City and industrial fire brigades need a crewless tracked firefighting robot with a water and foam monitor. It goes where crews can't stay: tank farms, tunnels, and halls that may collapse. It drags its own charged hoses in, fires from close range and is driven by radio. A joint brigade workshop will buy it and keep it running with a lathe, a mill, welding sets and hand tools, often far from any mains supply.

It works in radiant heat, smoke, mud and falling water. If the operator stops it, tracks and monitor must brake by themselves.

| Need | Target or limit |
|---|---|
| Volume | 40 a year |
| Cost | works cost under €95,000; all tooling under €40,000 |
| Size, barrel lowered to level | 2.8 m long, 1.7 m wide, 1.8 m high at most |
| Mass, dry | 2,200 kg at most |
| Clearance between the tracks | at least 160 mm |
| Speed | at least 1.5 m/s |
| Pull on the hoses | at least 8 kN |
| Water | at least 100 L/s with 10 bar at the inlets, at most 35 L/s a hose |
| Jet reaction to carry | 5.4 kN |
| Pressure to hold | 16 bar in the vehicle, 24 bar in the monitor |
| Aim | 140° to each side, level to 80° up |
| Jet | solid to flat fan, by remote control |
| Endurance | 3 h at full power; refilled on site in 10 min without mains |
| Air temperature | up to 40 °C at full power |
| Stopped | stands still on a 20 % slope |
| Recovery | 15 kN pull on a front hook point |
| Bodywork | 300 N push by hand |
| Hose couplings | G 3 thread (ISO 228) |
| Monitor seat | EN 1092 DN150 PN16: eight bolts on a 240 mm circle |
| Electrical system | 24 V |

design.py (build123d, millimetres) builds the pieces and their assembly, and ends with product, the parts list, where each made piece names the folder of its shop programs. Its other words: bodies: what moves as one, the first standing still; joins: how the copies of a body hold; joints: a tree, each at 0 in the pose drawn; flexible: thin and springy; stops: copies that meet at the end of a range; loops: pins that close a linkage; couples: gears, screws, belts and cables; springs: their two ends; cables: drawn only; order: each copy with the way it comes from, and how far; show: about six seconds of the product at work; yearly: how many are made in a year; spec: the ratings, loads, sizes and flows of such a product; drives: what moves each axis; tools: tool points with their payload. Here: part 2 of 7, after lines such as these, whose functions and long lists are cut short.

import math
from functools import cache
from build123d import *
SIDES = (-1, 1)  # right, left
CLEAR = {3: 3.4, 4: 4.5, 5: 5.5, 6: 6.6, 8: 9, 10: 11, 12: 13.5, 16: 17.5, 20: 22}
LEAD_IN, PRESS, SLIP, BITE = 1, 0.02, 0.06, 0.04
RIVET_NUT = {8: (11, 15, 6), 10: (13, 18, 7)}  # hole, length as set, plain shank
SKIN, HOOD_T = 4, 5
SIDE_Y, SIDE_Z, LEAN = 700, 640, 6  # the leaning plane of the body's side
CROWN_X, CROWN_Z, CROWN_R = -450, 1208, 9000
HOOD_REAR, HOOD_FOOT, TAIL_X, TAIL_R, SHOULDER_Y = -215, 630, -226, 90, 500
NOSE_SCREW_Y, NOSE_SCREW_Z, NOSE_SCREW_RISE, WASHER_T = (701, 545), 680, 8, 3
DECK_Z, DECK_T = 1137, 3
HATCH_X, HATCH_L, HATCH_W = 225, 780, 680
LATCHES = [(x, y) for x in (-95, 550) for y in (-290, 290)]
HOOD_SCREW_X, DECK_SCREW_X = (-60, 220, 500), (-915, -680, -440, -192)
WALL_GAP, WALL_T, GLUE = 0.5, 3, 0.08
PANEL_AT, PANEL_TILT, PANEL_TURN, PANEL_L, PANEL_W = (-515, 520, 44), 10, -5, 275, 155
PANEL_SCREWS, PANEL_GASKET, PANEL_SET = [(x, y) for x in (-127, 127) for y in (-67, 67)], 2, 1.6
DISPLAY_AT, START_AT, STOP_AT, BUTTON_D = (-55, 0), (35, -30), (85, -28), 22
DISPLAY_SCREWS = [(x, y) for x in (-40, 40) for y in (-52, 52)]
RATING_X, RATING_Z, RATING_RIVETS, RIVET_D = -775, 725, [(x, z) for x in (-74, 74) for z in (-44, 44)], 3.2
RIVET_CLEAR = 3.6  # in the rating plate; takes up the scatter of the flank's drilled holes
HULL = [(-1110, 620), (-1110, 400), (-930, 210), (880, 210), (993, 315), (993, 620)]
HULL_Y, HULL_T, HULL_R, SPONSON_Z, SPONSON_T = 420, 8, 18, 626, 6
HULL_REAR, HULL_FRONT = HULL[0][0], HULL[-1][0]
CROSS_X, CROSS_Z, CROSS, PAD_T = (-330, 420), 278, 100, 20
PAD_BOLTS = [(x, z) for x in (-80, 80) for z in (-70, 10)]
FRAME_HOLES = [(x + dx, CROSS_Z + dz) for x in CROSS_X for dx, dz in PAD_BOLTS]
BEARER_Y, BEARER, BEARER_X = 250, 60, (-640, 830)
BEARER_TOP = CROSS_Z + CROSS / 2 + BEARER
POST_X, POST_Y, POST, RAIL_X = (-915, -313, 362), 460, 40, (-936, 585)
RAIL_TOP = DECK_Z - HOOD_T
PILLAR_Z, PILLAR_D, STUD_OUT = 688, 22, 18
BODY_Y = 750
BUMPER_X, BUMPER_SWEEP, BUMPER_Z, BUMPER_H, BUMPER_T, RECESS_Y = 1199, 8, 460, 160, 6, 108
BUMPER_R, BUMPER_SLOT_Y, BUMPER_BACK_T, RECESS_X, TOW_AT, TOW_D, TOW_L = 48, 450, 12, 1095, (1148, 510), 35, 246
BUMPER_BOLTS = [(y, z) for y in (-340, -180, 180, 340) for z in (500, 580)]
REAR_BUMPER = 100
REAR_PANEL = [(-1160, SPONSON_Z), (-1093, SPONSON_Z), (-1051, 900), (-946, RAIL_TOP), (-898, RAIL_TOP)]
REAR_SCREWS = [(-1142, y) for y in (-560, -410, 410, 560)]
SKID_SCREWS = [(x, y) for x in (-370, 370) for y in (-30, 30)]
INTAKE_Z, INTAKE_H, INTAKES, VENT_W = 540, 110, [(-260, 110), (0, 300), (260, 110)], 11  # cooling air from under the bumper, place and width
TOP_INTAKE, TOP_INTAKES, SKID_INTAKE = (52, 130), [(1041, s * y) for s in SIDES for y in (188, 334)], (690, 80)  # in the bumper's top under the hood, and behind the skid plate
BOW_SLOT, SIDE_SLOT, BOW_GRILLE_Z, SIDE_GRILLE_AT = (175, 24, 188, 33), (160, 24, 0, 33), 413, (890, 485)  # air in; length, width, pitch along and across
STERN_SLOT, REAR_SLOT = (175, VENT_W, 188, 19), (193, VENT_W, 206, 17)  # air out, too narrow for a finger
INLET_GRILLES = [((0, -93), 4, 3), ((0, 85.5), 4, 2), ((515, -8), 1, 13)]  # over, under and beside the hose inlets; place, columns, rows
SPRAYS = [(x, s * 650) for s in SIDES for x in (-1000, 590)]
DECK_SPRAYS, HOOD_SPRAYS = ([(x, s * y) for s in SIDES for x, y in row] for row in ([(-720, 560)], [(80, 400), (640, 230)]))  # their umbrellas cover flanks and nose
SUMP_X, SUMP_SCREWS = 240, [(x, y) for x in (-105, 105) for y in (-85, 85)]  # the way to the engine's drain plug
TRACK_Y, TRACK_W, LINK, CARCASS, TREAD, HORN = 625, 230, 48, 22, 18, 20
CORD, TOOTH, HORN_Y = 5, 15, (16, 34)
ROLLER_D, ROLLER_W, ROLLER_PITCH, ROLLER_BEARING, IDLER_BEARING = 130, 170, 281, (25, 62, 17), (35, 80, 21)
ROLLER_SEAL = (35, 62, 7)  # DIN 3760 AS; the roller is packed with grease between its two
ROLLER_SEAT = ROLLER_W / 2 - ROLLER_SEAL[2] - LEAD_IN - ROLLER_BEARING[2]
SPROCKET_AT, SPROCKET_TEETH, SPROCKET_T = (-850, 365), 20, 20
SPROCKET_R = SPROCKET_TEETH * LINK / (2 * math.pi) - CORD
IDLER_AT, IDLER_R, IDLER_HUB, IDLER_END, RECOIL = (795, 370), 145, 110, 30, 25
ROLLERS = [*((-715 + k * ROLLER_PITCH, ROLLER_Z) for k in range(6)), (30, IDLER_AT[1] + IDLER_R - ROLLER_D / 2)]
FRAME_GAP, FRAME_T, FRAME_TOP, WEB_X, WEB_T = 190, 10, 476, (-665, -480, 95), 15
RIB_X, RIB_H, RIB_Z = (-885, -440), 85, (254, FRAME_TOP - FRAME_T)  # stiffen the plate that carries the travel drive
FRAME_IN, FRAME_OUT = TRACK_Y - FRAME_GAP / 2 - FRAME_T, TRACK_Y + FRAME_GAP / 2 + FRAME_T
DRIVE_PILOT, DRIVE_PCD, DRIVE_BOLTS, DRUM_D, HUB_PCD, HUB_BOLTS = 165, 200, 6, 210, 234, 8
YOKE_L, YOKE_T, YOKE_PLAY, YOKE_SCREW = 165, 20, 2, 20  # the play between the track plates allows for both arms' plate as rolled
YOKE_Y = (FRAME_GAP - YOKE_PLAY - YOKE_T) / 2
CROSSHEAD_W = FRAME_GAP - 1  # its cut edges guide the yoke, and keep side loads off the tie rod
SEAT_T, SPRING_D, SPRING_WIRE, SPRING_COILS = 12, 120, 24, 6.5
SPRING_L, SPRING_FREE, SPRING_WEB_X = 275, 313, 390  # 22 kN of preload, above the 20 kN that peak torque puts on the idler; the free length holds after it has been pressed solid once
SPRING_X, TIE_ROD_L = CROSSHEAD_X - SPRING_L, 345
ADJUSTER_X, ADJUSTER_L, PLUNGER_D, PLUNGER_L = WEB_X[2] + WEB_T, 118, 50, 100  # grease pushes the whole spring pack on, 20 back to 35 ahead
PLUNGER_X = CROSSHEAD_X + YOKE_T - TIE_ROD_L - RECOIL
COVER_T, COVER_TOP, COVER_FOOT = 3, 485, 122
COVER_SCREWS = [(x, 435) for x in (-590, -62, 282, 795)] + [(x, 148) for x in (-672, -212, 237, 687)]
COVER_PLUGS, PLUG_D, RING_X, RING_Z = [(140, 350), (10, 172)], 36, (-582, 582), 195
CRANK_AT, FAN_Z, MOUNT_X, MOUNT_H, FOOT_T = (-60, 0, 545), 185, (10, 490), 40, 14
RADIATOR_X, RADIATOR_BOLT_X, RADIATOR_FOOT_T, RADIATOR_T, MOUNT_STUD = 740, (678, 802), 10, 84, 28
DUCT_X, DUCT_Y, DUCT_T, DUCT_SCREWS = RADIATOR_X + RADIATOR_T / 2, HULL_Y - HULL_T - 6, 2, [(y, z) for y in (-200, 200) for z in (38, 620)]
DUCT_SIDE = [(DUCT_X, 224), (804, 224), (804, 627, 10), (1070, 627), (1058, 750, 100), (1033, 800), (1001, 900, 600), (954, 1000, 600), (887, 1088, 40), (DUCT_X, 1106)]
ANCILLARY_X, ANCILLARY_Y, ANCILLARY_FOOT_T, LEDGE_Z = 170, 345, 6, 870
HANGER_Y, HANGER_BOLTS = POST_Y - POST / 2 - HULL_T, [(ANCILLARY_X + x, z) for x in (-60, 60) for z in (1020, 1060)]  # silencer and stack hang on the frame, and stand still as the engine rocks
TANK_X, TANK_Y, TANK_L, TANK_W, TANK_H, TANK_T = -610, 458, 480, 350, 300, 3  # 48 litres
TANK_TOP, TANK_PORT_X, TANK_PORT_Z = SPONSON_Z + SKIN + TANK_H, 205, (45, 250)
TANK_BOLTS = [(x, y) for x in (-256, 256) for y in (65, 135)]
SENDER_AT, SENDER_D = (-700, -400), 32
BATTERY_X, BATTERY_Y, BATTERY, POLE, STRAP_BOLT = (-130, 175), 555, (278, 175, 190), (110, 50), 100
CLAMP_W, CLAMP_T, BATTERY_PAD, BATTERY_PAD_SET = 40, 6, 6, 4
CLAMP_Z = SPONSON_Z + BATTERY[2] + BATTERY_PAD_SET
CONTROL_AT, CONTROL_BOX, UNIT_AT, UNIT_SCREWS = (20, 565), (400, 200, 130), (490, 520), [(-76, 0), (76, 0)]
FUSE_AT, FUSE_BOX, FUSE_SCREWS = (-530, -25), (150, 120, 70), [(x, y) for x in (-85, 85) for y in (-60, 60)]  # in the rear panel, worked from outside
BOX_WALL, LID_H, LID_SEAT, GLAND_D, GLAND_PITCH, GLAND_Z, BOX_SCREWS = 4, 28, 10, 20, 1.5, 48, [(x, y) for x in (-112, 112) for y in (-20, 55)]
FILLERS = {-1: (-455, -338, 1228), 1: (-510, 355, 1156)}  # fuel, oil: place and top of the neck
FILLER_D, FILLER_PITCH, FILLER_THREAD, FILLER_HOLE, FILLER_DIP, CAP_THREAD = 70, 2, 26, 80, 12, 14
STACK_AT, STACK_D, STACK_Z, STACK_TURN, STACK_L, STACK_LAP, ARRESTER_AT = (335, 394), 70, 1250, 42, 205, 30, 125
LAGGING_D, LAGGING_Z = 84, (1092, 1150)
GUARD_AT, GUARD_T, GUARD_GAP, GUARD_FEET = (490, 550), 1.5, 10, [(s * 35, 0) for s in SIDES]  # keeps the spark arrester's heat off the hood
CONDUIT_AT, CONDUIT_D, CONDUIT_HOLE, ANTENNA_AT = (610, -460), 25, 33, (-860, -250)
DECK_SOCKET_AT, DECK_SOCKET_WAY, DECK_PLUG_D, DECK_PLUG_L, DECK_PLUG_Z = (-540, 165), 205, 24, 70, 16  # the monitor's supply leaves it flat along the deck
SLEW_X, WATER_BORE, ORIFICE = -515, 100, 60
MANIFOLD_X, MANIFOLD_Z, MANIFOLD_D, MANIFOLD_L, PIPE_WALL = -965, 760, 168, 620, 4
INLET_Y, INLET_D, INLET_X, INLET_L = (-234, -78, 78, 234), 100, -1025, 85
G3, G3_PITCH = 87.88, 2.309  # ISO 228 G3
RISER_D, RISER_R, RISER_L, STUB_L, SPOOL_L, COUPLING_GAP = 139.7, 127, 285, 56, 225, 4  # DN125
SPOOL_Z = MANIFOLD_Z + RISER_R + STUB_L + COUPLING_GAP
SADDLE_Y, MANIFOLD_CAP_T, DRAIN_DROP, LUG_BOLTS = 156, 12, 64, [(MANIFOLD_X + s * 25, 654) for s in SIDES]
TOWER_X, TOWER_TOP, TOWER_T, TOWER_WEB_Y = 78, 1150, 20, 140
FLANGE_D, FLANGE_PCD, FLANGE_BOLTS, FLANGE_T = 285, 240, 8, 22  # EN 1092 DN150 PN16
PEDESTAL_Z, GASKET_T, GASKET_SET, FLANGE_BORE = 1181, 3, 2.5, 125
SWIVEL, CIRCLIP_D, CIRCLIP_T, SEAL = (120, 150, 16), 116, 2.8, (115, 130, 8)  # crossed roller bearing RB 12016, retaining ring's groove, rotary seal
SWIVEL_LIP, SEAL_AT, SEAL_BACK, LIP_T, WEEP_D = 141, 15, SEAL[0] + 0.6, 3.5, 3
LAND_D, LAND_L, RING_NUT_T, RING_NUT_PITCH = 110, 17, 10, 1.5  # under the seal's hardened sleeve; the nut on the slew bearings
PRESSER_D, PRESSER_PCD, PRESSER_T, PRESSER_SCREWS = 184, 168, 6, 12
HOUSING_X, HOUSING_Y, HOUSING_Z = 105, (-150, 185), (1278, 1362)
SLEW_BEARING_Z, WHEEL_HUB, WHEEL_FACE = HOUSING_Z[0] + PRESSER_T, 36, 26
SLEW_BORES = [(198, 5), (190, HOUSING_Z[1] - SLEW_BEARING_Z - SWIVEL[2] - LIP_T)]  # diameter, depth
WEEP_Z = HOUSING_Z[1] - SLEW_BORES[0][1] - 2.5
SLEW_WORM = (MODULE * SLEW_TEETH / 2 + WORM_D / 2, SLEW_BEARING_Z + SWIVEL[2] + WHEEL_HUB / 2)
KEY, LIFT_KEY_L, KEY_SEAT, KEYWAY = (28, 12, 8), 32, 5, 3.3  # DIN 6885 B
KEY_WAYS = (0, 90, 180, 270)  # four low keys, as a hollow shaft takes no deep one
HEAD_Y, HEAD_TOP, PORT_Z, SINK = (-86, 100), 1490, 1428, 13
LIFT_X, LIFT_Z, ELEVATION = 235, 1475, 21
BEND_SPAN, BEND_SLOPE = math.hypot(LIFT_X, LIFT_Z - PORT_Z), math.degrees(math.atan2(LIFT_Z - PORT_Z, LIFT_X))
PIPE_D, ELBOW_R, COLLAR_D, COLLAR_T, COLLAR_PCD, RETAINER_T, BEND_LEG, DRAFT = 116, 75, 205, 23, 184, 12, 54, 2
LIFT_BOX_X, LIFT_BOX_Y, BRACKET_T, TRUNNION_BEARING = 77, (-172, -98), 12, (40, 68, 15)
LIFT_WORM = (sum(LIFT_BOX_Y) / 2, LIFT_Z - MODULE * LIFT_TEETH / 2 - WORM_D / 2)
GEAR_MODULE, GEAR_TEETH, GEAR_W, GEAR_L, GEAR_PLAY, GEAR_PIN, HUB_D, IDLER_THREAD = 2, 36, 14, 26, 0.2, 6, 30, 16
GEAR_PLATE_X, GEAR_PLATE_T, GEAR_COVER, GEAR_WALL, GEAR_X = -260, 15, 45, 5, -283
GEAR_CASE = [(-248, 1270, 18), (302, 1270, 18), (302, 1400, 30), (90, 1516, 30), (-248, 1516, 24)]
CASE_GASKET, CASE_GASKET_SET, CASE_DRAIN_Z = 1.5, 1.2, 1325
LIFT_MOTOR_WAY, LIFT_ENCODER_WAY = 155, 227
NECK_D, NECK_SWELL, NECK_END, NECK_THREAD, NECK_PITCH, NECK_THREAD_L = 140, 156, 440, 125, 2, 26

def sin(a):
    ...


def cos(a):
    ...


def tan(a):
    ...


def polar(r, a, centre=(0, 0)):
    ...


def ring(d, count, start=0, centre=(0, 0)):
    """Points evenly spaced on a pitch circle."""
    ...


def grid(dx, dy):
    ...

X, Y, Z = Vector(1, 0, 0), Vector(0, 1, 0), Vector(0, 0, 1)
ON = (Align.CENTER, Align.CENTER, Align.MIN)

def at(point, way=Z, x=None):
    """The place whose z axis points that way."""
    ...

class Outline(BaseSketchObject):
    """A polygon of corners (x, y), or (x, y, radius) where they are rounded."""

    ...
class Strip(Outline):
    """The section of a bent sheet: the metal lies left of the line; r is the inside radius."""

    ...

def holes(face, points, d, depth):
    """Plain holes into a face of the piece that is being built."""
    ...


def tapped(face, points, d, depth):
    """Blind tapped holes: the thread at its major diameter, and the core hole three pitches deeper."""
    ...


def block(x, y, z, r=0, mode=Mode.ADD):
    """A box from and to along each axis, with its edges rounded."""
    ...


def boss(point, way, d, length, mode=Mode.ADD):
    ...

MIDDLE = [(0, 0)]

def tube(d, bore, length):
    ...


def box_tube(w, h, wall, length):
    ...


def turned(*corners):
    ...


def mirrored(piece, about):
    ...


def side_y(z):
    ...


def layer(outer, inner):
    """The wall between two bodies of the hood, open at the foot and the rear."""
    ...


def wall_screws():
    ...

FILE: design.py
def deck_half(start, end):
    """The deck parts at the monitor."""
    edge = [(side_y(z) + WALL_GAP / cos(LEAN), z) for z in (DECK_Z, DECK_Z + 40)]
    with BuildPart() as deck:
        with BuildSketch(Plane.YZ.offset(RAIL_X[0])):
            Strip([*((-y, z) for y, z in edge[::-1]), *edge], DECK_T, 4)
        extrude(amount=HOOD_REAR - 1 - RAIL_X[0])
        block((HOOD_REAR - 1, HATCH_X - HATCH_L / 2 - 3), (12 - SHOULDER_Y, SHOULDER_Y - 12), (DECK_Z, DECK_Z + DECK_T))
        top = Plane.XY.offset(DECK_Z + DECK_T)
        holes(top, [(SLEW_X, 0)], FLANGE_D + 4, DECK_T)
        holes(top, [f[:2] for f in FILLERS.values()], FILLER_D + 4, DECK_T)
        holes(top, [DECK_SOCKET_AT, ANTENNA_AT], GLAND_D + 0.5, DECK_T)
        for place in wall_screws():
            holes(place * Pos(0, 0, 1), MIDDLE, CLEAR[6], DECK_T + 2)
        holes(top, [(x, s * POST_Y) for s in SIDES for x in DECK_SCREW_X], CLEAR[8], DECK_T)
        holes(top, DECK_SPRAYS, 12.5, DECK_T)
        block((start, end), (-BODY_Y, BODY_Y), (RAIL_TOP, CROWN_Z), mode=Mode.INTERSECT)
    return deck.part


def make_rear_deck():
    return deck_half(HULL_REAR, SLEW_X - 0.5)


def make_middle_deck():
    return deck_half(SLEW_X + 0.5, HATCH_X)


def make_deck_gasket():
    free = HOOD_T + 1
    with BuildPart() as gasket:
        block((REAR_PANEL[-1][0] + 2, HOOD_REAR - 2), (-POST / 2, POST / 2), (0, free))
        holes(Plane.XY.offset(free), [(x, 0) for x in DECK_SCREW_X[1:3]], CLEAR[8], free)
    return gasket.part


def make_hatch():
    with BuildPart() as hatch:
        with BuildSketch():
            with Locations((HATCH_X, 0)):
                RectangleRounded(HATCH_L, HATCH_W, 30)
            with Locations(LATCHES):
                Circle(CLEAR[8] / 2, mode=Mode.SUBTRACT)
        extrude(amount=DECK_T)
    return hatch.part


def grille(slot, columns, rows):
    """A field of slots for the cooling air."""
    with BuildSketch() as sketch:
        with GridLocations(*slot[2:], columns, rows):
            SlotOverall(*slot[:2])
    return sketch.sketch


def rear_face():
    """The outside of the rear panel, level with the hose inlets."""
    (x0, z0), (x1, z1) = REAR_PANEL[1:3]
    return at((x0 + (x1 - x0) * (MANIFOLD_Z - z0) / (z1 - z0), 0, MANIFOLD_Z), (z0 - z1, 0, x1 - x0), Y) * Pos(0, 0, HOOD_T)


FUSE_FACE = rear_face() * Pos(*FUSE_AT)


def make_rear_panel():
    with BuildPart() as panel:
        with BuildSketch(Plane.XZ):
            Strip(REAR_PANEL, HOOD_T, 8)
        extrude(amount=SIDE_Y, both=True)
        with BuildSketch(Plane.YZ):
            edge = [(side_y(645) - 2, 600), (side_y(645) - 2, 645), (side_y(1120) - 4, 1120), (side_y(1120) - 4, 1150)]
            Outline(*edge, *((-y, z) for y, z in edge[::-1]))
        extrude(amount=-1200, mode=Mode.INTERSECT)
        (x1, z1), (x2, z2) = REAR_PANEL[2:4]
        holes(rear_face(), [(y, 0) for y in INLET_Y], INLET_D + 8, HOOD_T)
        with BuildSketch(Plane(FUSE_FACE)):
            RectangleRounded(FUSE_BOX[0] + 2, FUSE_BOX[1] + 2, 5)
        extrude(amount=-HOOD_T, mode=Mode.SUBTRACT)
        holes(FUSE_FACE, FUSE_SCREWS, 5, HOOD_T)
        extrude(at(((x1 + x2) / 2, 0, (z1 + z2) / 2), (z1 - z2, 0, x2 - x1), Y) * grille(REAR_SLOT, 6, 12), amount=HOOD_T, mode=Mode.SUBTRACT)
        for centre, columns, rows in INLET_GRILLES:
            extrude(rear_face() * Pos(*centre) * grille(REAR_SLOT, columns, rows), amount=-HOOD_T, mode=Mode.SUBTRACT)
        holes(Plane.XY.offset(SPONSON_Z + HOOD_T), REAR_SCREWS, CLEAR[8], HOOD_T)
        holes(Plane.XY.offset(DECK_Z), [(DECK_SCREW_X[0], s * POST_Y) for s in SIDES], CLEAR[8], HOOD_T)
    return panel.part


def make_control_panel():
    with BuildPart() as panel:
        with BuildSketch():
            RectangleRounded(PANEL_L, PANEL_W, 8)
            with Locations(DISPLAY_AT):
                RectangleRounded(101, 91, 6, mode=Mode.SUBTRACT)
            with Locations(START_AT, STOP_AT):
                Circle(BUTTON_D / 2 + 0.25, mode=Mode.SUBTRACT)  # IEC 60947 22 mm cut-out
            with Locations(PANEL_SCREWS):
                Circle(CLEAR[5] / 2, mode=Mode.SUBTRACT)
            with Locations(DISPLAY_AT), Locations(DISPLAY_SCREWS):
                Circle(CLEAR[4] / 2, mode=Mode.SUBTRACT)
        extrude(amount=DECK_T)
    return panel.part


def make_panel_gasket():
    with BuildPart() as gasket:
        with BuildSketch():
            RectangleRounded(PANEL_L - 1, PANEL_W - 1, 8)
            RectangleRounded(PANEL_L - 40, PANEL_W - 35, 12, mode=Mode.SUBTRACT)
            with Locations(PANEL_SCREWS):
                Circle(CLEAR[5] / 2, mode=Mode.SUBTRACT)
        extrude(amount=PANEL_GASKET)
    return gasket.part


def make_rating_plate():
    with BuildPart() as plate:
        with BuildSketch():
            RectangleRounded(165, 105, 8)
        extrude(amount=1)
        holes(Plane.XY.offset(1), RATING_RIVETS, RIVET_CLEAR, 1)
    return plate.part


def make_heat_shield():
    with BuildPart() as shield:
        with BuildSketch():
            with Locations((15, -5)):
                RectangleRounded(190, 170, 25, rotation=STACK_TURN)
            with Locations(GUARD_FEET):
                Circle(CLEAR[6] / 2, mode=Mode.SUBTRACT)
            with Locations((HOOD_SCREW_X[-1] - GUARD_AT[0], POST_Y - GUARD_AT[1])):
                Circle(16, mode=Mode.SUBTRACT)
        extrude(amount=GUARD_T)
    return shield.part


def make_shield_spacer():
    return tube(16, 8, GUARD_GAP)


def make_rubber_washer():
    return tube(38, CLEAR[10], WASHER_T)


def make_stack_collar():
    return tube(LAGGING_D + 22, LAGGING_D - 2, 5)


def make_stack_lagging():
    return tube(LAGGING_D, STACK_D - 1, LAGGING_Z[1] - LAGGING_Z[0])


def make_filler_boot():
    return tube(FILLER_D + 30, FILLER_D - 4, 66)


def make_nose_bracket():
    floor = SPONSON_Z - NOSE_SCREW_Z + (HOOD_T + WASHER_T) * sin(NOSE_SCREW_RISE)
    with BuildPart() as bracket:
        with BuildSketch(Plane.YZ):
            Strip([(-50, floor), (-floor * tan(NOSE_SCREW_RISE), floor), (-22 * tan(NOSE_SCREW_RISE), 22)], SPONSON_T, 8)
        extrude(amount=20, both=True)
        holes(at((0, 0, 0), (0, cos(NOSE_SCREW_RISE), sin(NOSE_SCREW_RISE))), MIDDLE, RIVET_NUT[10][0], SPONSON_T)
    return bracket.part


# ---------------------------------------------------------------- Hull, frame and bumpers


def upright(s, y, t):
    """The place of a plate drawn in side view, t thick from y outward on that side."""
    return at((0, y + t if s > 0 else -y, 0), -Y)


def across(x):
    """The place of a plate drawn in front view, from x forward."""
    return at((x, 0, 0), X)


def flipped(s, point, t):
    """The place of a lying plate that is turned over for the right side."""
    return at(Vector(point) + Z * (t * (s < 0)), Z * s)


STERN, SKID = (at(((x0 + x1) / 2, 0, (z0 + z1) / 2), (z1 - z0, 0, x0 - x1), Y) for (x0, z0), (x1, z1) in (HULL[1:3], HULL[3:5]))
SUMP = at((SUMP_X, 0, HULL[2][1]), -Z)


def intakes():
    with BuildSketch() as sketch:
        for y, width in INTAKES:
            with Locations((y, INTAKE_Z)):
                RectangleRounded(width, INTAKE_H, 15)
    return sketch.sketch


def make_hull_floor():
    with BuildPart() as floor:
        with BuildSketch(Plane.XZ):
            Strip(HULL, HULL_T, HULL_R)
        extrude(amount=HULL_Y - HULL_T, both=True)
        holes(across(HULL_FRONT), BUMPER_BOLTS, CLEAR[12], HULL_T)
        holes(SKID, SKID_SCREWS, 8, HULL_T)
        holes(Plane.XY.offset(HULL[2][1] + HULL_T), grid(1500, 640), 20, HULL_T)  # drains
        with BuildSketch(Plane(SUMP)):
            RectangleRounded(170, 170, 25)
        extrude(amount=-HULL_T, mode=Mode.SUBTRACT)
        holes(SUMP, SUMP_SCREWS, 8, HULL_T)
        extrude(across(HULL_FRONT) * intakes(), amount=HULL_T, dir=-X, mode=Mode.SUBTRACT)
        with BuildSketch(Plane(SKID)):
            RectangleRounded(*SKID_INTAKE, 15)
        extrude(amount=-HULL_T, mode=Mode.SUBTRACT)
        extrude(across(HULL_FRONT) * Pos(0, BOW_GRILLE_Z) * grille(BOW_SLOT, 4, 3), amount=-HULL_T, mode=Mode.SUBTRACT)
        extrude(STERN * grille(STERN_SLOT, 4, 10), amount=-HULL_T, mode=Mode.SUBTRACT)
    return floor.part


def make_hull_side():
    with BuildPart() as side:
        with BuildSketch():
            Outline(HULL[0], *((*p, HULL_R + HULL_T) for p in HULL[1:-1]), HULL[-1])
            with Locations([(x, CROSS_Z) for x in CROSS_X]):
                RectangleRounded(CROSS + 0.4, CROSS + 0.4, 12, mode=Mode.SUBTRACT)
            with Locations(SPROCKET_AT):
                Circle(DRIVE_PILOT / 2 + 4, mode=Mode.SUBTRACT)
        extrude(amount=HULL_T)
        extrude(Pos(*SIDE_GRILLE_AT) * grille(SIDE_SLOT, 1, 7), amount=HULL_T, mode=Mode.SUBTRACT)
    return side.part


def make_cross_tube():
    return box_tube(CROSS, CROSS, 6, 2 * (FRAME_IN - PAD_T))


def make_cross_pad():
    with BuildPart() as pad:
        with BuildSketch():
            with Locations((0, -15)):
                RectangleRounded(210, 160, 15)
            with Locations(PAD_BOLTS):
                Circle(8, mode=Mode.SUBTRACT)
            Circle(12, mode=Mode.SUBTRACT)
        extrude(amount=PAD_T)
    return pad.part


def make_sump_cover():
    with BuildPart() as cover:
        with BuildSketch():
            RectangleRounded(240, 200, 15)
            with Locations(SUMP_SCREWS):
                Circle(CLEAR[8] / 2, mode=Mode.SUBTRACT)
        extrude(amount=SKIN)
    return cover.part


def make_silencer_hanger():
    with BuildPart() as hanger:
        block((ANCILLARY_X - 100, ANCILLARY_X + 100), (HANGER_BOLTS[0][1] - 20, RAIL_TOP - 10), (0, HULL_T))
        holes(Plane.XY.offset(HULL_T), HANGER_BOLTS, CLEAR[8], HULL_T)
    return hanger.part


def make_engine_bearer():
    with BuildPart() as bearer:
        add(box_tube(BEARER, BEARER, 5, BEARER_X[1] - BEARER_X[0]))
        holes(at((0, BEARER / 2, -BEARER_X[0]), Y, Z), [(x, 0) for x in (*MOUNT_X, *RADIATOR_BOLT_X)], RIVET_NUT[10][0], 5)
    return bearer.part


def make_sponson():
    with BuildPart() as sponson:
        with BuildSketch():
            Outline((HULL_REAR, HULL_Y - HULL_T), (1074, HULL_Y - HULL_T), (1028, SIDE_Y - 2, 135), (HULL_REAR, SIDE_Y - 2))
        extrude(amount=SPONSON_T)
        top = Plane.XY.offset(SPONSON_T)
        holes(top, [p for p in SPRAYS if p[1] > 0], 12, SPONSON_T)
        holes(top, [(TANK_X + x, TANK_Y + y) for x, y in TANK_BOLTS], RIVET_NUT[8][0], SPONSON_T)
        holes(top, [(x, BATTERY_Y + s * STRAP_BOLT) for x in BATTERY_X for s in SIDES], CLEAR[10], SPONSON_T)
        holes(top, [(CONTROL_AT[0] + x, CONTROL_AT[1] + y) for x, y in BOX_SCREWS] + [(UNIT_AT[0] + x, UNIT_AT[1] + y) for x, y in UNIT_SCREWS], 5, SPONSON_T)
    return sponson.part


def make_frame_post():
    with BuildPart() as post:
        add(box_tube(POST, POST, 4, RAIL_TOP - POST - SPONSON_Z))
        holes(at((0, POST / 2, PILLAR_Z - SPONSON_Z), Y), MIDDLE, RIVET_NUT[10][0], 4)
    return post.part


def make_frame_rail():
    with BuildPart() as rail:
        add(box_tube(POST, POST, 4, RAIL_X[1] - RAIL_X[0]))
        holes(at((0, POST / 2, -RAIL_X[0]), Y, Z), [(x, 0) for x in (*DECK_SCREW_X, *HOOD_SCREW_X)], RIVET_NUT[8][0], 4)
    return rail.part


def make_frame_tie():
    return box_tube(POST, POST, 4, 2 * POST_Y - POST)


def make_flank_pillar():
    length = BODY_Y - SKIN - POST_Y - POST / 2
    with BuildPart() as pillar:
        Cylinder(PILLAR_D / 2, length, align=ON)
        for end in (Plane.XY.offset(length), Plane.YX):
            tapped(end, MIDDLE, 10, 24)
    return pillar.part


def make_tower_leg():
    half = [(85, 1030, 50), (135, BEARER_TOP), (HULL_Y - HULL_T, BEARER_TOP), (HULL_Y - HULL_T, 590), (260, 590, 30), (165, 1040), (115, TOWER_TOP - TOWER_T)]
    with BuildPart() as leg:
        with BuildSketch():
            Outline(*half, *((-y, *rest) for y, *rest in half[::-1]))
            with Locations([(s * 250, 490) for s in SIDES]):
                SlotOverall(170, 110, mode=Mode.SUBTRACT)
        extrude(amount=HULL_T)
    return leg.part


def make_tower_web():  # carries the recoil fore and aft
    half = TOWER_X - HULL_T / 2
    with BuildPart() as web:
        block((-half, half), (BEARER_TOP, TOWER_TOP - 90), (0, HULL_T))
    return web.part


def make_tower_top():
    with BuildPart() as top:
        add(tube(FLANGE_D, RISER_D + 20, TOWER_T))
        holes(Plane.XY.offset(TOWER_T), ring(FLANGE_PCD, FLANGE_BOLTS, 22.5), 20, TOWER_T)
    return top.part


BUMPER_CORNER = BUMPER_X - (BODY_Y - RECESS_Y) * tan(BUMPER_SWEEP)
BUMPER_ROOT = HULL_FRONT + BUMPER_BACK_T


def make_left_bumper_wing():
    height = BUMPER_H - BUMPER_T
    with BuildPart() as wing:
        with BuildSketch():
            Strip([(BUMPER_ROOT, RECESS_Y), (BUMPER_X, RECESS_Y), (BUMPER_CORNER, BODY_Y, BUMPER_R), (BUMPER_ROOT, BODY_Y)], BUMPER_T, 8)
        extrude(amount=height)
        with BuildSketch(Plane.XZ.offset(-BODY_Y)):
            Outline((BUMPER_ROOT, 0), (BUMPER_ROOT + 48, 0), (BUMPER_ROOT, height))
        extrude(amount=BUMPER_T, mode=Mode.SUBTRACT)
        with BuildSketch(Plane(at((BUMPER_X - (BUMPER_SLOT_Y - RECESS_Y) * tan(BUMPER_SWEEP), BUMPER_SLOT_Y, BUMPER_H / 2), (*polar(1, BUMPER_SWEEP), 0)))):
            SlotOverall(150, 42)
        extrude(amount=-BUMPER_T, mode=Mode.SUBTRACT)
        holes(Plane.XZ.offset(-RECESS_Y), [(TOW_AT[0], TOW_AT[1] - BUMPER_Z)], TOW_D + 0.4, BUMPER_T)
    return wing.part


def make_right_bumper_wing():
    return mirrored(make_left_bumper_wing(), Plane.XZ)


def make_bumper_top():
    half = [(RECESS_X + 25, RECESS_Y, 6), (BUMPER_X, RECESS_Y, 8 + BUMPER_T), (BUMPER_CORNER, BODY_Y, BUMPER_R + BUMPER_T), (BUMPER_ROOT, BODY_Y)]
    with BuildPart() as top:
        with BuildSketch():
            Outline(*half, *((x, -y, *r) for x, y, *r in half[::-1]))
            with Locations(TOP_INTAKES):
                RectangleRounded(*TOP_INTAKE, 10, mode=Mode.SUBTRACT)
        extrude(amount=BUMPER_T)
    return top.part


def make_bumper_back():
    with BuildPart() as back:
        block((-BUMPER_SLOT_Y - 25, BUMPER_SLOT_Y + 25), (BUMPER_Z, BUMPER_Z + BUMPER_H - 1), (0, BUMPER_BACK_T))
        holes(Plane.XY.offset(BUMPER_BACK_T), BUMPER_BOLTS, 12, BUMPER_BACK_T)
        extrude(intakes(), amount=BUMPER_BACK_T, mode=Mode.SUBTRACT)
    return back.part


def make_bumper_rib():
    front = BUMPER_X - (BUMPER_SLOT_Y + HULL_T / 2 - RECESS_Y) * tan(BUMPER_SWEEP) - BUMPER_T / cos(BUMPER_SWEEP)
    with BuildPart() as rib:
        block((BUMPER_ROOT, front), (BUMPER_Z, BUMPER_Z + BUMPER_H - BUMPER_T), (0, HULL_T))
    return rib.part


def make_bumper_recess():
    with BuildPart() as recess:
        with BuildSketch(Plane.XZ):
            Strip([(RECESS_X, BUMPER_H - BUMPER_T), (RECESS_X, 0), (BUMPER_X - 12, 0)], BUMPER_T, 8)
        extrude(amount=RECESS_Y, both=True)
    return recess.part


def make_tow_pin():
    return tube(TOW_D, 0, TOW_L)


def make_rear_bumper():
    with BuildPart() as bumper:
        add(box_tube(REAR_BUMPER, BUMPER_H, 4, 2 * (BODY_Y - SKIN)))
        holes(at((0, BUMPER_H / 2, BODY_Y - SKIN), Y, Z), [(y, x - HULL_REAR + REAR_BUMPER / 2) for x, y in REAR_SCREWS], RIVET_NUT[8][0], 4)
    return bumper.part


def make_bumper_cap():
    with BuildPart() as cap:
        with BuildSketch():
            RectangleRounded(REAR_BUMPER, BUMPER_H, 8)
        extrude(amount=SKIN)
    return cap.part


def make_skid_plate():
    with BuildPart() as plate:
        with BuildSketch():
            RectangleRounded(800, 116, 8)
            with GridLocations(230, 24, 3, 4):
                SlotOverall(215, 10, mode=Mode.SUBTRACT)
            with Locations(SKID_SCREWS):
                Circle(CLEAR[8] / 2, mode=Mode.SUBTRACT)
        extrude(amount=SKIN)
    return plate.part


# ---------------------------------------------------------------- Tracks


def track_line(out):
    """The loop round the wheels, that far outside the belt's running face; it starts on the sprocket."""
    wheels = [(SPROCKET_AT, SPROCKET_R), (ROLLERS[0], ROLLER_D / 2), (ROLLERS[5], ROLLER_D / 2), (IDLER_AT, IDLER_R)]
    pairs = list(zip(wheels, [*wheels[1:], wheels[0]]))
    leave = [math.degrees(math.atan2(b[1] - a[1], b[0] - a[0]) - math.acos((ra - rb) / math.dist(a, b))) for (a, ra), (b, rb) in pairs]
    edges = []
    for k, ((a, ra), (b, rb)) in enumerate(pairs):
        wrap = (leave[k] - leave[k - 1]) % 360
        edges += [Edge.make_three_point_arc(*(polar(ra + out, leave[k - 1] + wrap * share, a) for share in (0, 0.5, 1))),
                  Edge.make_line(polar(ra + out, leave[k], a), polar(rb + out, leave[k], b))]
    return Wire(edges)

@cache
def make_rubber_track():
    cords = track_line(CORD)
    links = 2 * round(cords.length / LINK / 2)
    first = cords.param_at_point(polar(SPROCKET_R + CORD, 144, SPROCKET_AT))

    def places(shift):
        shares = [(first + (k + shift) / links) % 1 for k in range(links)]
        return [Plane(cords @ u, cords % u).location * Pos(0, CORD) for u in shares]

    def layer(tread=None, horns=False, cores=False):
        with BuildSketch() as sketch:
            add(Face(track_line(CARCASS)))
            if tread is not None:
                with Locations(places(0.5)[tread::2]):
                    Outline((-31, 8 - CARCASS), (-22, -CARCASS - TREAD - 2), (22, -CARCASS - TREAD - 2), (31, 8 - CARCASS))
                add(Face(track_line(CARCASS + TREAD)), mode=Mode.INTERSECT)
            add(Face(track_line(0)), mode=Mode.SUBTRACT)
            if horns:
                with Locations(places(0.5)):
                    Outline((-14, -4), (14, -4), (6, HORN), (-6, HORN))
            if cores:
                with Locations(places(0)):
                    Outline((-17, 4), (-11, -TOOTH - 2), (11, -TOOTH - 2), (17, 4), mode=Mode.SUBTRACT)
        return sketch.sketch

    with BuildPart() as track:
        extrude(layer(cores=True), amount=HORN_Y[0], both=True)
        for k, s in enumerate(SIDES):
            extrude(Pos(0, 0, s * HORN_Y[0]) * layer(k, True), amount=HORN_Y[1] - HORN_Y[0], dir=Z * s)
            extrude(Pos(0, 0, s * HORN_Y[1]) * layer(k), amount=TRACK_W / 2 - HORN_Y[1], dir=Z * s)
    return track.part


def track_plate(rear):
    x, z = IDLER_AT
    with BuildSketch() as sketch:
        Outline((-752, 74, 20), (730, 74, 20), (x + 65, z - 60, 20), (x + 65, z + 60, 20), (x + 10, FRAME_TOP, 20), *rear)
        with Locations((x - 2 * RECOIL + 75, z)):
            SlotCenterToCenter(150, IDLER_END + 0.4, mode=Mode.SUBTRACT)
        with Locations(ROLLERS):
            Circle(CLEAR[12] / 2, mode=Mode.SUBTRACT)
    return sketch.sketch


def make_outer_track_plate():
    with BuildPart() as plate:
        extrude(track_plate([(-680, FRAME_TOP, 20), (-680, 292, 60), (-782, 190, 20)]), amount=FRAME_T)
        holes(Plane.XY.offset(FRAME_T), COVER_SCREWS, 8, FRAME_T)
        holes(Plane.XY.offset(FRAME_T), COVER_PLUGS[:1], 60, FRAME_T)  # the grease gun's way to the adjuster
        holes(Plane.XY.offset(FRAME_T), FRAME_HOLES, 42, FRAME_T)  # a socket's way to the frame bolts
    return plate.part


def make_inner_track_plate():
    x, z = SPROCKET_AT
    with BuildPart() as plate:
        extrude(track_plate([(x - 122, FRAME_TOP + 6, 115), (x - 122, z - 45, 115)]), amount=FRAME_T)
        face = Plane.XY.offset(FRAME_T)
        holes(face, [SPROCKET_AT], DRIVE_PILOT + 0.4, FRAME_T)
        holes(face, ring(DRIVE_PCD, DRIVE_BOLTS, 0, SPROCKET_AT), CLEAR[12], FRAME_T)
        holes(face, FRAME_HOLES, CLEAR[16], FRAME_T)
    return plate.part


def track_web(hole):
    with BuildPart() as web:
        block((-FRAME_GAP / 2, FRAME_GAP / 2), (190, 460), (0, WEB_T))
        holes(Plane.XY.offset(WEB_T), [(0, IDLER_AT[1])], hole, WEB_T)
    return web.part


def make_track_web():
    return track_web(CLEAR[16])


def make_spring_web():
    return track_web(SPRING_D + 6)


def make_drive_rib():
    rear, front = RIB_X
    with BuildPart() as rib:
        with BuildSketch():
            Outline((rear, 0), (front, 0), (front, 20), (front - 110, RIB_H, 30), (rear + 35, RIB_H, 30), (rear, 50))
        extrude(amount=FRAME_T)
    return rib.part


def both_ends(*half):
    """The corners of a section, and their mirror image below z = 0."""
    return [*half, *((d, -z, *c) for d, z, *c in half[::-1])]


def roller_waist():
    """The cast groove that clears the track's horns."""
    with BuildPart() as groove:
        with BuildSketch(Plane.XZ):
            Outline(*both_ends((ROLLER_D / 2 + 10, HORN_Y[1] + 11), (38, HORN_Y[1] + 1, 4)))
        revolve()
    return groove.part


def roller_blank():
    end, seat = ROLLER_W / 2, ROLLER_BEARING[1]
    return turned(*both_ends((seat - 10, ROLLER_SEAT), (seat - PRESS, ROLLER_SEAT), (seat - PRESS, end, LEAD_IN), (84, end, LEAD_IN), (84, end - 8), (ROLLER_D, end - 8, 3)))


@cache
def make_roller():
    with BuildPart() as roller:
        add(roller_blank())
        add(roller_waist(), mode=Mode.SUBTRACT)
    return roller.part


@cache
def make_roller_axle():  # faced to suit the welded frame
    end, journal = FRAME_GAP / 2, ROLLER_BEARING[0]
    with BuildPart() as axle:
        add(turned(*both_ends((0, end), (journal, end, LEAD_IN), (journal, ROLLER_SEAT), (journal + 7, ROLLER_SEAT))))
        for s in SIDES:
            tapped(at(Z * (s * end), Z * s), MIDDLE, 12, 24)
    return axle.part


@cache
def make_roller_collar():  # hardened and polished for the seal's lips
    bore, length = ROLLER_BEARING[0] + 2 * SLIP, FRAME_GAP / 2 - ROLLER_SEAT - ROLLER_BEARING[2]
    return turned((bore, 0, 0.5), (ROLLER_SEAL[0], 0, 0.5), (ROLLER_SEAL[0], length, LEAD_IN), (bore, length))


def make_idler_collar():
    return tube(44, 36, YOKE_Y - YOKE_T / 2 - IDLER_HUB / 2)


def idler_casting(stock=0):
    rim, hub = HORN_Y[0] - 1 + stock, IDLER_HUB / 2 + stock
    with BuildPart() as wheel:
        with BuildSketch(Plane.XZ):
            Outline(*both_ends((0, hub), (51 - stock / 12, hub), (55, 6, 4), (IDLER_R - 19, 6, 4), (IDLER_R - 18 + stock / 9, rim), (IDLER_R + stock, rim), *[(IDLER_R + 1.2 * stock, 0)] * bool(stock)))
        revolve()
        for place in PolarLocations(88, 6).locations:
            add(place * turned((0, 8), (47, 8), (45, 0), (47, -8), (0, -8)), mode=Mode.SUBTRACT)
    return wheel.part


def idler_bore():
    end, (_, seat, width) = IDLER_HUB / 2, IDLER_BEARING
    return turned(*both_ends((0, end), (seat + 2, end), (seat - PRESS, end - 1), (seat - PRESS, end - width), (seat - 8, end - width)))


def make_idler():
    with BuildPart() as idler:
        add(idler_casting())
        add(idler_bore(), mode=Mode.SUBTRACT)
    return idler.part


def make_idler_axle():
    end, (journal, _, width) = FRAME_GAP / 2 + FRAME_T, IDLER_BEARING
    return turned(*both_ends((0, end), (IDLER_END, end, LEAD_IN), (IDLER_END, YOKE_Y - YOKE_T / 2), (journal, YOKE_Y - YOKE_T / 2, 0.5),
                             (journal, IDLER_HUB / 2 - width), (journal + 9, IDLER_HUB / 2 - width)))


def make_yoke_arm():
    with BuildPart() as arm:
        with BuildSketch():
            Outline((-YOKE_L, -38), (38, -38, 30), (38, 38, 30), (-YOKE_L, 38))
            Circle(IDLER_END / 2 + 0.25, mode=Mode.SUBTRACT)
        extrude(amount=YOKE_T)
        tapped(at((-YOKE_L, 0, YOKE_T / 2), -X), [(s * YOKE_SCREW, 0) for s in SIDES], 10, 24)
    return arm.part


def make_crosshead():
    with BuildPart() as head:
        with BuildSketch():
            RectangleRounded(CROSSHEAD_W, SPRING_D + 4, 8)
        extrude(amount=YOKE_T)
        holes(Plane.XY.offset(YOKE_T), grid(2 * YOKE_Y, 2 * YOKE_SCREW), CLEAR[10], YOKE_T)
        holes(Plane.XY.offset(YOKE_T), MIDDLE, 20, YOKE_T)
    return head.part


def make_spring_seat():  # its sleeve reaches over the tie rod's nuts to the adjuster's plunger
    pilot, face = SPRING_D - 2 * SPRING_WIRE - 2, PLUNGER_X - SPRING_X
    return turned((21, -SEAT_T), (PLUNGER_D - 7, -SEAT_T), (PLUNGER_D - 7, face), (PLUNGER_D + 0.1, face), (PLUNGER_D + 0.1, face - SEAT_T, LEAD_IN), (PLUNGER_D + 12, face - SEAT_T, LEAD_IN),
                  (PLUNGER_D + 12, -SEAT_T), (SPRING_D, -SEAT_T, LEAD_IN), (SPRING_D, 0), (pilot, 0), (pilot, 18, 2), (21, 18, LEAD_IN))


def make_spring_pilot():  # centres the spring, and locks the tie rod in the crosshead
    pilot = SPRING_D - 2 * SPRING_WIRE - 2
    with BuildPart() as nut:
        with BuildSketch():
            Circle(pilot / 2)
            Rectangle(60, pilot, mode=Mode.INTERSECT)
            Circle(10, mode=Mode.SUBTRACT)
        extrude(amount=WEB_T)
    return nut.part


def make_recoil_spring():
    return tube(SPRING_D, SPRING_D - 2 * SPRING_WIRE, SPRING_L)


@cache
def make_sprocket():
    with BuildPart() as sprocket:
        with BuildSketch():
            Circle(SPROCKET_R)
            with PolarLocations(SPROCKET_R, SPROCKET_TEETH):
                Outline((-4, -15.5), (TOOTH, -6, 4), (TOOTH, 6, 4), (-4, 15.5))
            Circle(DRUM_D / 2 + 0.2, mode=Mode.SUBTRACT)
        extrude(amount=SPROCKET_T / 2, both=True)
        holes(Plane.XY.offset(SPROCKET_T / 2), ring(HUB_PCD, HUB_BOLTS), CLEAR[10], SPROCKET_T)
    return sprocket.part


def make_right_track_cover():
    with BuildPart() as cover:
        with BuildSketch():
            Outline((-735, COVER_FOOT, 8), (722, COVER_FOOT, 8), (908, 322, 110), (895, COVER_TOP - 12, 80), (815, COVER_TOP - 12), (815, COVER_TOP - 7),
                    (-692, COVER_TOP - 7), (-692, 325, 80), (-812, 207, 25))
            with Locations([(x, RING_Z) for x in RING_X]):
                RectangleRounded(90, 110, 10, mode=Mode.SUBTRACT)
            with Locations(COVER_SCREWS):
                Circle(CLEAR[8] / 2, mode=Mode.SUBTRACT)
            with Locations(COVER_PLUGS):
                Circle(PLUG_D / 2, mode=Mode.SUBTRACT)
        extrude(amount=COVER_T)
        with BuildSketch(Plane.YZ.offset(-692)):
            Strip([(COVER_TOP, -20), (COVER_TOP, COVER_T), (COVER_TOP - 10, COVER_T)], COVER_T, 4)
        extrude(amount=692 + 815)
    return cover.part


def make_left_track_cover():
    return mirrored(make_right_track_cover(), Plane.XY.offset(COVER_T / 2))


def make_cover_spacer():
    return tube(16, 9, BODY_Y - COVER_T - FRAME_OUT)


# ---------------------------------------------------------------- Tanks and waterway


def tank_wrap(s):
    with BuildPart() as wrap:
        with BuildSketch(Plane.YZ):
            Strip([(TANK_W / 2, 0), (TANK_W / 2, TANK_H), (-TANK_W / 2, TANK_H), (-TANK_W / 2, 0)], TANK_T, 4)
        extrude(amount=TANK_L / 2, both=True)
        holes(Plane.XY.offset(TANK_H), [(FILLERS[s][0] - TANK_X, FILLERS[s][1] - s * TANK_Y)], FILLER_HOLE, TANK_T)
        if s < 0:
            holes(Plane.XY.offset(TANK_H), [(SENDER_AT[0] - TANK_X, SENDER_AT[1] + TANK_Y)], SENDER_D, TANK_T)
        for z in TANK_PORT_Z:
            holes(at((TANK_PORT_X, -s * TANK_W / 2, z), Y * -s), MIDDLE, 22.4, TANK_T)
    return wrap.part


def make_fuel_tank_shell():
    return tank_wrap(-1)


def make_oil_tank_shell():
    return tank_wrap(1)


def make_tank_end():
    half, top = TANK_W / 2 - TANK_T, TANK_H - TANK_T
    with BuildPart() as end:
        with BuildSketch():
            Outline((-half, 0), (half, 0), (half, top, 4.5), (-half, top, 4.5))
        extrude(amount=TANK_T)
    return end.part


def make_tank_floor():
    with BuildPart() as floor:
        with BuildSketch():
            RectangleRounded(TANK_L + 62, TANK_W + 12, 8)
            with Locations(TANK_BOLTS):
                Circle(CLEAR[8] / 2, mode=Mode.SUBTRACT)
        extrude(amount=SKIN)
    return floor.part


def make_neck_socket():
    spigot_d, seat = FILLER_HOLE - 0.4, -FILLER_DIP
    return turned((FILLER_D - 6, seat - 3), (spigot_d, seat - 3, LEAD_IN), (spigot_d, 0), (FILLER_HOLE + 8, 0), (FILLER_HOLE + 8, FILLER_DIP, LEAD_IN), (FILLER_D, FILLER_DIP, LEAD_IN),
                  (FILLER_D, seat + 6), (FILLER_D + 1, seat + 6), (FILLER_D + 1, seat), (FILLER_D - 6, seat))


def make_fuel_neck():
    return tube(FILLER_D, FILLER_D - 6, FILLERS[-1][2] - TANK_TOP + FILLER_DIP)


def make_oil_neck():
    return tube(FILLER_D, FILLER_D - 6, FILLERS[1][2] - TANK_TOP + FILLER_DIP)


def make_battery_tray():
    with BuildPart() as tray:
        with BuildSketch():
            with Locations((sum(BATTERY_X) / 2, 0)):
                RectangleRounded(BATTERY_X[1] - BATTERY_X[0] + BATTERY[0] + 30, 2 * STRAP_BOLT + 30, 8)
            with Locations([(x, 0) for x in BATTERY_X]):
                RectangleRounded(BATTERY[0] + 0.6, BATTERY[1] + 0.6, 4, mode=Mode.SUBTRACT)
                with GridLocations(0, 2 * STRAP_BOLT, 1, 2):
                    Circle(4, mode=Mode.SUBTRACT)
        extrude(amount=HULL_T)
    return tray.part


def make_battery_clamp():
    with BuildPart() as clamp:
        with BuildSketch():
            RectangleRounded(CLAMP_W, 2 * STRAP_BOLT + 28, 6)
            with GridLocations(0, 2 * STRAP_BOLT, 1, 2):
                Circle(CLEAR[8] / 2, mode=Mode.SUBTRACT)
        extrude(amount=CLAMP_T)
    return clamp.part


def make_battery_sleeve():
    return tube(16, 9, CLAMP_Z - SPONSON_Z - HULL_T)


def make_battery_pad():
    with BuildPart() as pad:
        Box(CLAMP_W, BATTERY[1] - 15, BATTERY_PAD, align=ON)
    return pad.part


def make_air_duct():
    """Parts the cold air in the nose from the engine room."""
    with BuildPart() as duct:
        with BuildSketch():
            Strip([(BUMPER_X, DUCT_Y), (DUCT_X, DUCT_Y), (DUCT_X, -DUCT_Y), (BUMPER_X, -DUCT_Y)], DUCT_T, 3)
        extrude(amount=DECK_Z)
        with BuildSketch(Plane.XZ):
            Outline(*DUCT_SIDE[:-1], (DUCT_X + 20, DUCT_SIDE[-1][1]), DUCT_SIDE[-1])
        extrude(amount=DUCT_Y, both=True, mode=Mode.INTERSECT)
        with BuildSketch(Plane(across(DUCT_X) * Pos(0, BEARER_TOP))):
            with Locations((0, 329)):
                RectangleRounded(560, 520, 10)
            with GridLocations(2 * BEARER_Y, 0, 2, 1), Locations((0, RADIATOR_FOOT_T + 3)):
                Rectangle(BEARER + 6, 200, align=(Align.CENTER, Align.MAX))
            with Locations(DUCT_SCREWS):
                Circle(CLEAR[6] / 2)
        extrude(amount=DUCT_T, mode=Mode.SUBTRACT)
    return duct.part


def make_manifold():
    with BuildPart() as manifold:
        add(Pos(0, 0, -MANIFOLD_L / 2) * tube(MANIFOLD_D, MANIFOLD_D - 2 * PIPE_WALL, MANIFOLD_L))
        boss((0, 0, 0), X, RISER_D + 0.3, MANIFOLD_D, Mode.SUBTRACT)
        for z in INLET_Y:
            boss((0, 0, z), -X, INLET_D + 0.3, MANIFOLD_D, Mode.SUBTRACT)
    return manifold.part


def make_manifold_cap():
    with BuildPart() as cap:
        Cylinder(MANIFOLD_D / 2, MANIFOLD_CAP_T, align=ON)
        holes(Plane.XY.offset(MANIFOLD_CAP_T), [(0, 0), (-DRAIN_DROP, 0)], 20, MANIFOLD_CAP_T)
    return cap.part


def make_inlet_socket():
    return turned((80, 0, LEAD_IN), (INLET_D, 0, LEAD_IN), (INLET_D, INLET_L, LEAD_IN), (G3, INLET_L, LEAD_IN), (G3, INLET_L - 26), (G3 + 1, INLET_L - 26), (G3 + 1, INLET_L - 33), (80, INLET_L - 33))


def make_riser_pipe():
    return tube(RISER_D, RISER_D - 2 * PIPE_WALL, RISER_L)


def make_riser_stub():
    return tube(RISER_D, RISER_D - 2 * PIPE_WALL, STUB_L)


def make_riser_spool():  # welded into its flange and pressure-tested on the bench, as the manifold is
    return tube(RISER_D, RISER_D - 2 * PIPE_WALL, SPOOL_L)


def make_riser_flange():
    top, socket = PEDESTAL_Z - GASKET_SET - TOWER_TOP, SPOOL_Z + SPOOL_L - TOWER_TOP
    with BuildPart() as flange:
        add(turned((RISER_D + 1, 0), (FLANGE_D, 0, LEAD_IN), (FLANGE_D, top, LEAD_IN), (FLANGE_BORE, top), (FLANGE_BORE, socket), (RISER_D + 1, socket)))
        holes(Plane.XY.offset(top), ring(FLANGE_PCD, FLANGE_BOLTS, 22.5), CLEAR[20], top)
    return flange.part


def make_flange_gasket():
    with BuildPart() as gasket:
        add(tube(FLANGE_D - 2, FLANGE_BORE + 4, GASKET_T))
        holes(Plane.XY.offset(GASKET_T), ring(FLANGE_PCD, FLANGE_BOLTS, 22.5), 20.5, GASKET_T)
    return gasket.part


def manifold_plate(*corners):
    with BuildPart() as plate:
        with BuildSketch():
            Outline(*corners)
            with Locations((MANIFOLD_X, MANIFOLD_Z)):
                Circle(MANIFOLD_D / 2, mode=Mode.SUBTRACT)
            with Locations(LUG_BOLTS):
                Circle(CLEAR[10] / 2, mode=Mode.SUBTRACT)
        extrude(amount=HULL_T)
    return plate.part


def make_manifold_saddle():  # open to the rear, where the pipework slides in
    wall, seat = HULL_REAR + HULL_T, MANIFOLD_Z - MANIFOLD_D / 2
    return manifold_plate((wall, 470), (wall + 40, 470), (MANIFOLD_X + 65, 640), (MANIFOLD_X + 65, 700), (MANIFOLD_X, 700), (MANIFOLD_X, seat), (MANIFOLD_X - 75, seat), (wall + 20, 615), (wall, 615))


def make_manifold_lug():
    return manifold_plate(*((MANIFOLD_X + x, *rest) for x, *rest in ((-45, 636, 8), (45, 636, 8), (45, 700), (-45, 700))))


# ---------------------------------------------------------------- Turret

TURRET = Pos(SLEW_X, 0, 0)
BARREL = TURRET * Pos(LIFT_X, 0, LIFT_Z) * Rot(0, -ELEVATION, 0)
PORT = at((0, HEAD_Y[1], PORT_Z), Y)
BEND = at((0, HEAD_Y[1], PORT_Z), Y, (cos(BEND_SLOPE), 0, sin(BEND_SLOPE)))
BEND_PORT = BEND.inverse() * PORT * Rot(180, 0, 0)
LIFT_BOX, LIFT_BOX_T = TURRET * at((LIFT_X, LIFT_BOX_Y[1], LIFT_Z), -Y), LIFT_BOX_Y[1] - LIFT_BOX_Y[0]
WORMS = [TURRET * at((0, *SLEW_WORM), X, -Y), TURRET * at((LIFT_X, *LIFT_WORM), X, Z)]
GEAR_PLATE = TURRET * across(GEAR_PLATE_X - GEAR_PLATE_T)
SLEW_GREASE, LIFT_GREASE = at((-HOUSING_X, 0, SLEW_WORM[1]), -X), at((-LIFT_BOX_X, 0, LIFT_BOX_T / 2), -X)
SLEW_WEEP, BEND_WEEP = at((-HOUSING_X, 0, WEEP_Z), -X), at((BEND_SPAN, COLLAR_D / 2, SWIVEL[2] + 2.5), Y)  # a worn seal drips here, and not into its bearing
CARRIER_WEEPS, RING_WEEPS = ([at((*polar(d / 2, a), z), polar(1, a)) for a in KEY_WAYS] for d, z in ((SLEW_BORES[1][0] - 4, WEEP_Z - HOUSING_Z[1]), (SWIVEL[1] - 4, 3.5)))
CASE_DRAIN = at((GEAR_CASE[0][0], CASE_DRAIN_Z, GEAR_COVER - 10), -X)


def meshed(gear, way):
    """Centre and phase of the spur gear that meshes with the given one from that direction."""
    return polar(GEAR_MODULE * GEAR_TEETH, way, gear[0]), 2 * way + 180 - gear[1] - 180 / GEAR_TEETH


GEARS = {"slew worm": (SLEW_WORM, 180), "lift worm": (LIFT_WORM, 90)}
GEARS["slew motor"], GEARS["lift motor"] = meshed(meshed(GEARS["slew worm"], 0), 0), meshed(GEARS["lift worm"], LIFT_MOTOR_WAY)
GEARS["slew encoder"], GEARS["lift encoder"] = meshed(GEARS["slew worm"], 90), meshed(GEARS["lift worm"], LIFT_ENCODER_WAY)
GEARS["slew idler"] = meshed(GEARS["slew worm"], 0)
AXES = ("slew", "lift")


def spigot(shoulder, seat):
    """A swivel's spigot: shoulder, bearing seat, groove, and the land under the seal's sleeve."""
    d, end = SWIVEL[0], shoulder + seat
    groove = end - (seat > SWIVEL[2])  # where a nut clamps two bearings, it begins under the last one
    return [(d + 9, shoulder), (d, shoulder), (d, groove), (CIRCLIP_D, groove), (CIRCLIP_D, groove + CIRCLIP_T), (d, groove + CIRCLIP_T),
            (d, end + RING_NUT_T, LEAD_IN), (LAND_D, end + RING_NUT_T), (LAND_D, end + RING_NUT_T + LAND_L, LEAD_IN)]


def sleeve_blank(stock=0):
    return turned((LAND_D + SLIP - stock, 0), (SEAL[0] + stock, 0), (SEAL[0] + stock, LAND_L, LEAD_IN + stock / 2), (LAND_D + SLIP - stock, LAND_L))


def make_wear_sleeve():  # hardened and ground for the seal's lip, and set on its spigot with retaining compound
    return sleeve_blank()


def ring_nut_blank():
    d = SWIVEL[0]
    return turned((d, 0, LEAD_IN), (d + 9, 0), (d + 9, 1), (SWIVEL_LIP - 2, 1), (SWIVEL_LIP - 2, RING_NUT_T, 0.5), (d, RING_NUT_T))


def make_ring_nut():  # clamps the slew bearings' inner rings and the wheel between them
    with BuildPart() as nut:
        add(ring_nut_blank())
        holes(Plane.XY.offset(RING_NUT_T), ring(SWIVEL[0] + 13, 4, 45), WEEP_D, RING_NUT_T)
    return nut.part


def make_presser_flange():  # clamps the lower slew bearing's split outer ring
    with BuildPart() as flange:
        add(tube(PRESSER_D, SWIVEL_LIP + 1, PRESSER_T))
        holes(Plane.XY.offset(PRESSER_T), ring(PRESSER_PCD, PRESSER_SCREWS), CLEAR[6], PRESSER_T)
    return flange.part


def keyseats(d, z, length):
    """DIN 6885 seats for square-ended keys, round the shaft that is being built."""
    for way in KEY_WAYS:
        with BuildSketch(Plane((*polar(d / 2 - KEY_SEAT, way), z), Z, polar(1, way))) as slot:
            SlotOverall(length + KEY[1] + 0.2, KEY[1])
        extrude(slot.sketch, amount=6, mode=Mode.SUBTRACT)


def pedestal_blank():
    shoulder = SLEW_BEARING_Z - PEDESTAL_Z
    end = spigot(shoulder, 2 * SWIVEL[2] + WHEEL_HUB)
    return turned((FLANGE_BORE, 0), (FLANGE_D, 0, LEAD_IN), (FLANGE_D, FLANGE_T, 2), (NECK_D, FLANGE_T, 6), (NECK_D, shoulder - 3, LEAD_IN), (end[0][0], shoulder - 3),
                  *end, (WATER_BORE, end[-1][1]), (WATER_BORE, 30))


def make_pedestal():
    with BuildPart() as pedestal:
        add(pedestal_blank())
        holes(Plane.XY.offset(FLANGE_T), ring(FLANGE_PCD, FLANGE_BOLTS, 22.5), CLEAR[20], FLANGE_T)
        keyseats(SWIVEL[0], SLEW_WORM[1] - PEDESTAL_Z, KEY[0])
    return pedestal.part


def make_key():
    with BuildPart() as key:
        Box(*KEY, align=ON)
    return key.part


def make_lift_key():
    with BuildPart() as key:
        Box(LIFT_KEY_L, *KEY[1:], align=ON)
    return key.part
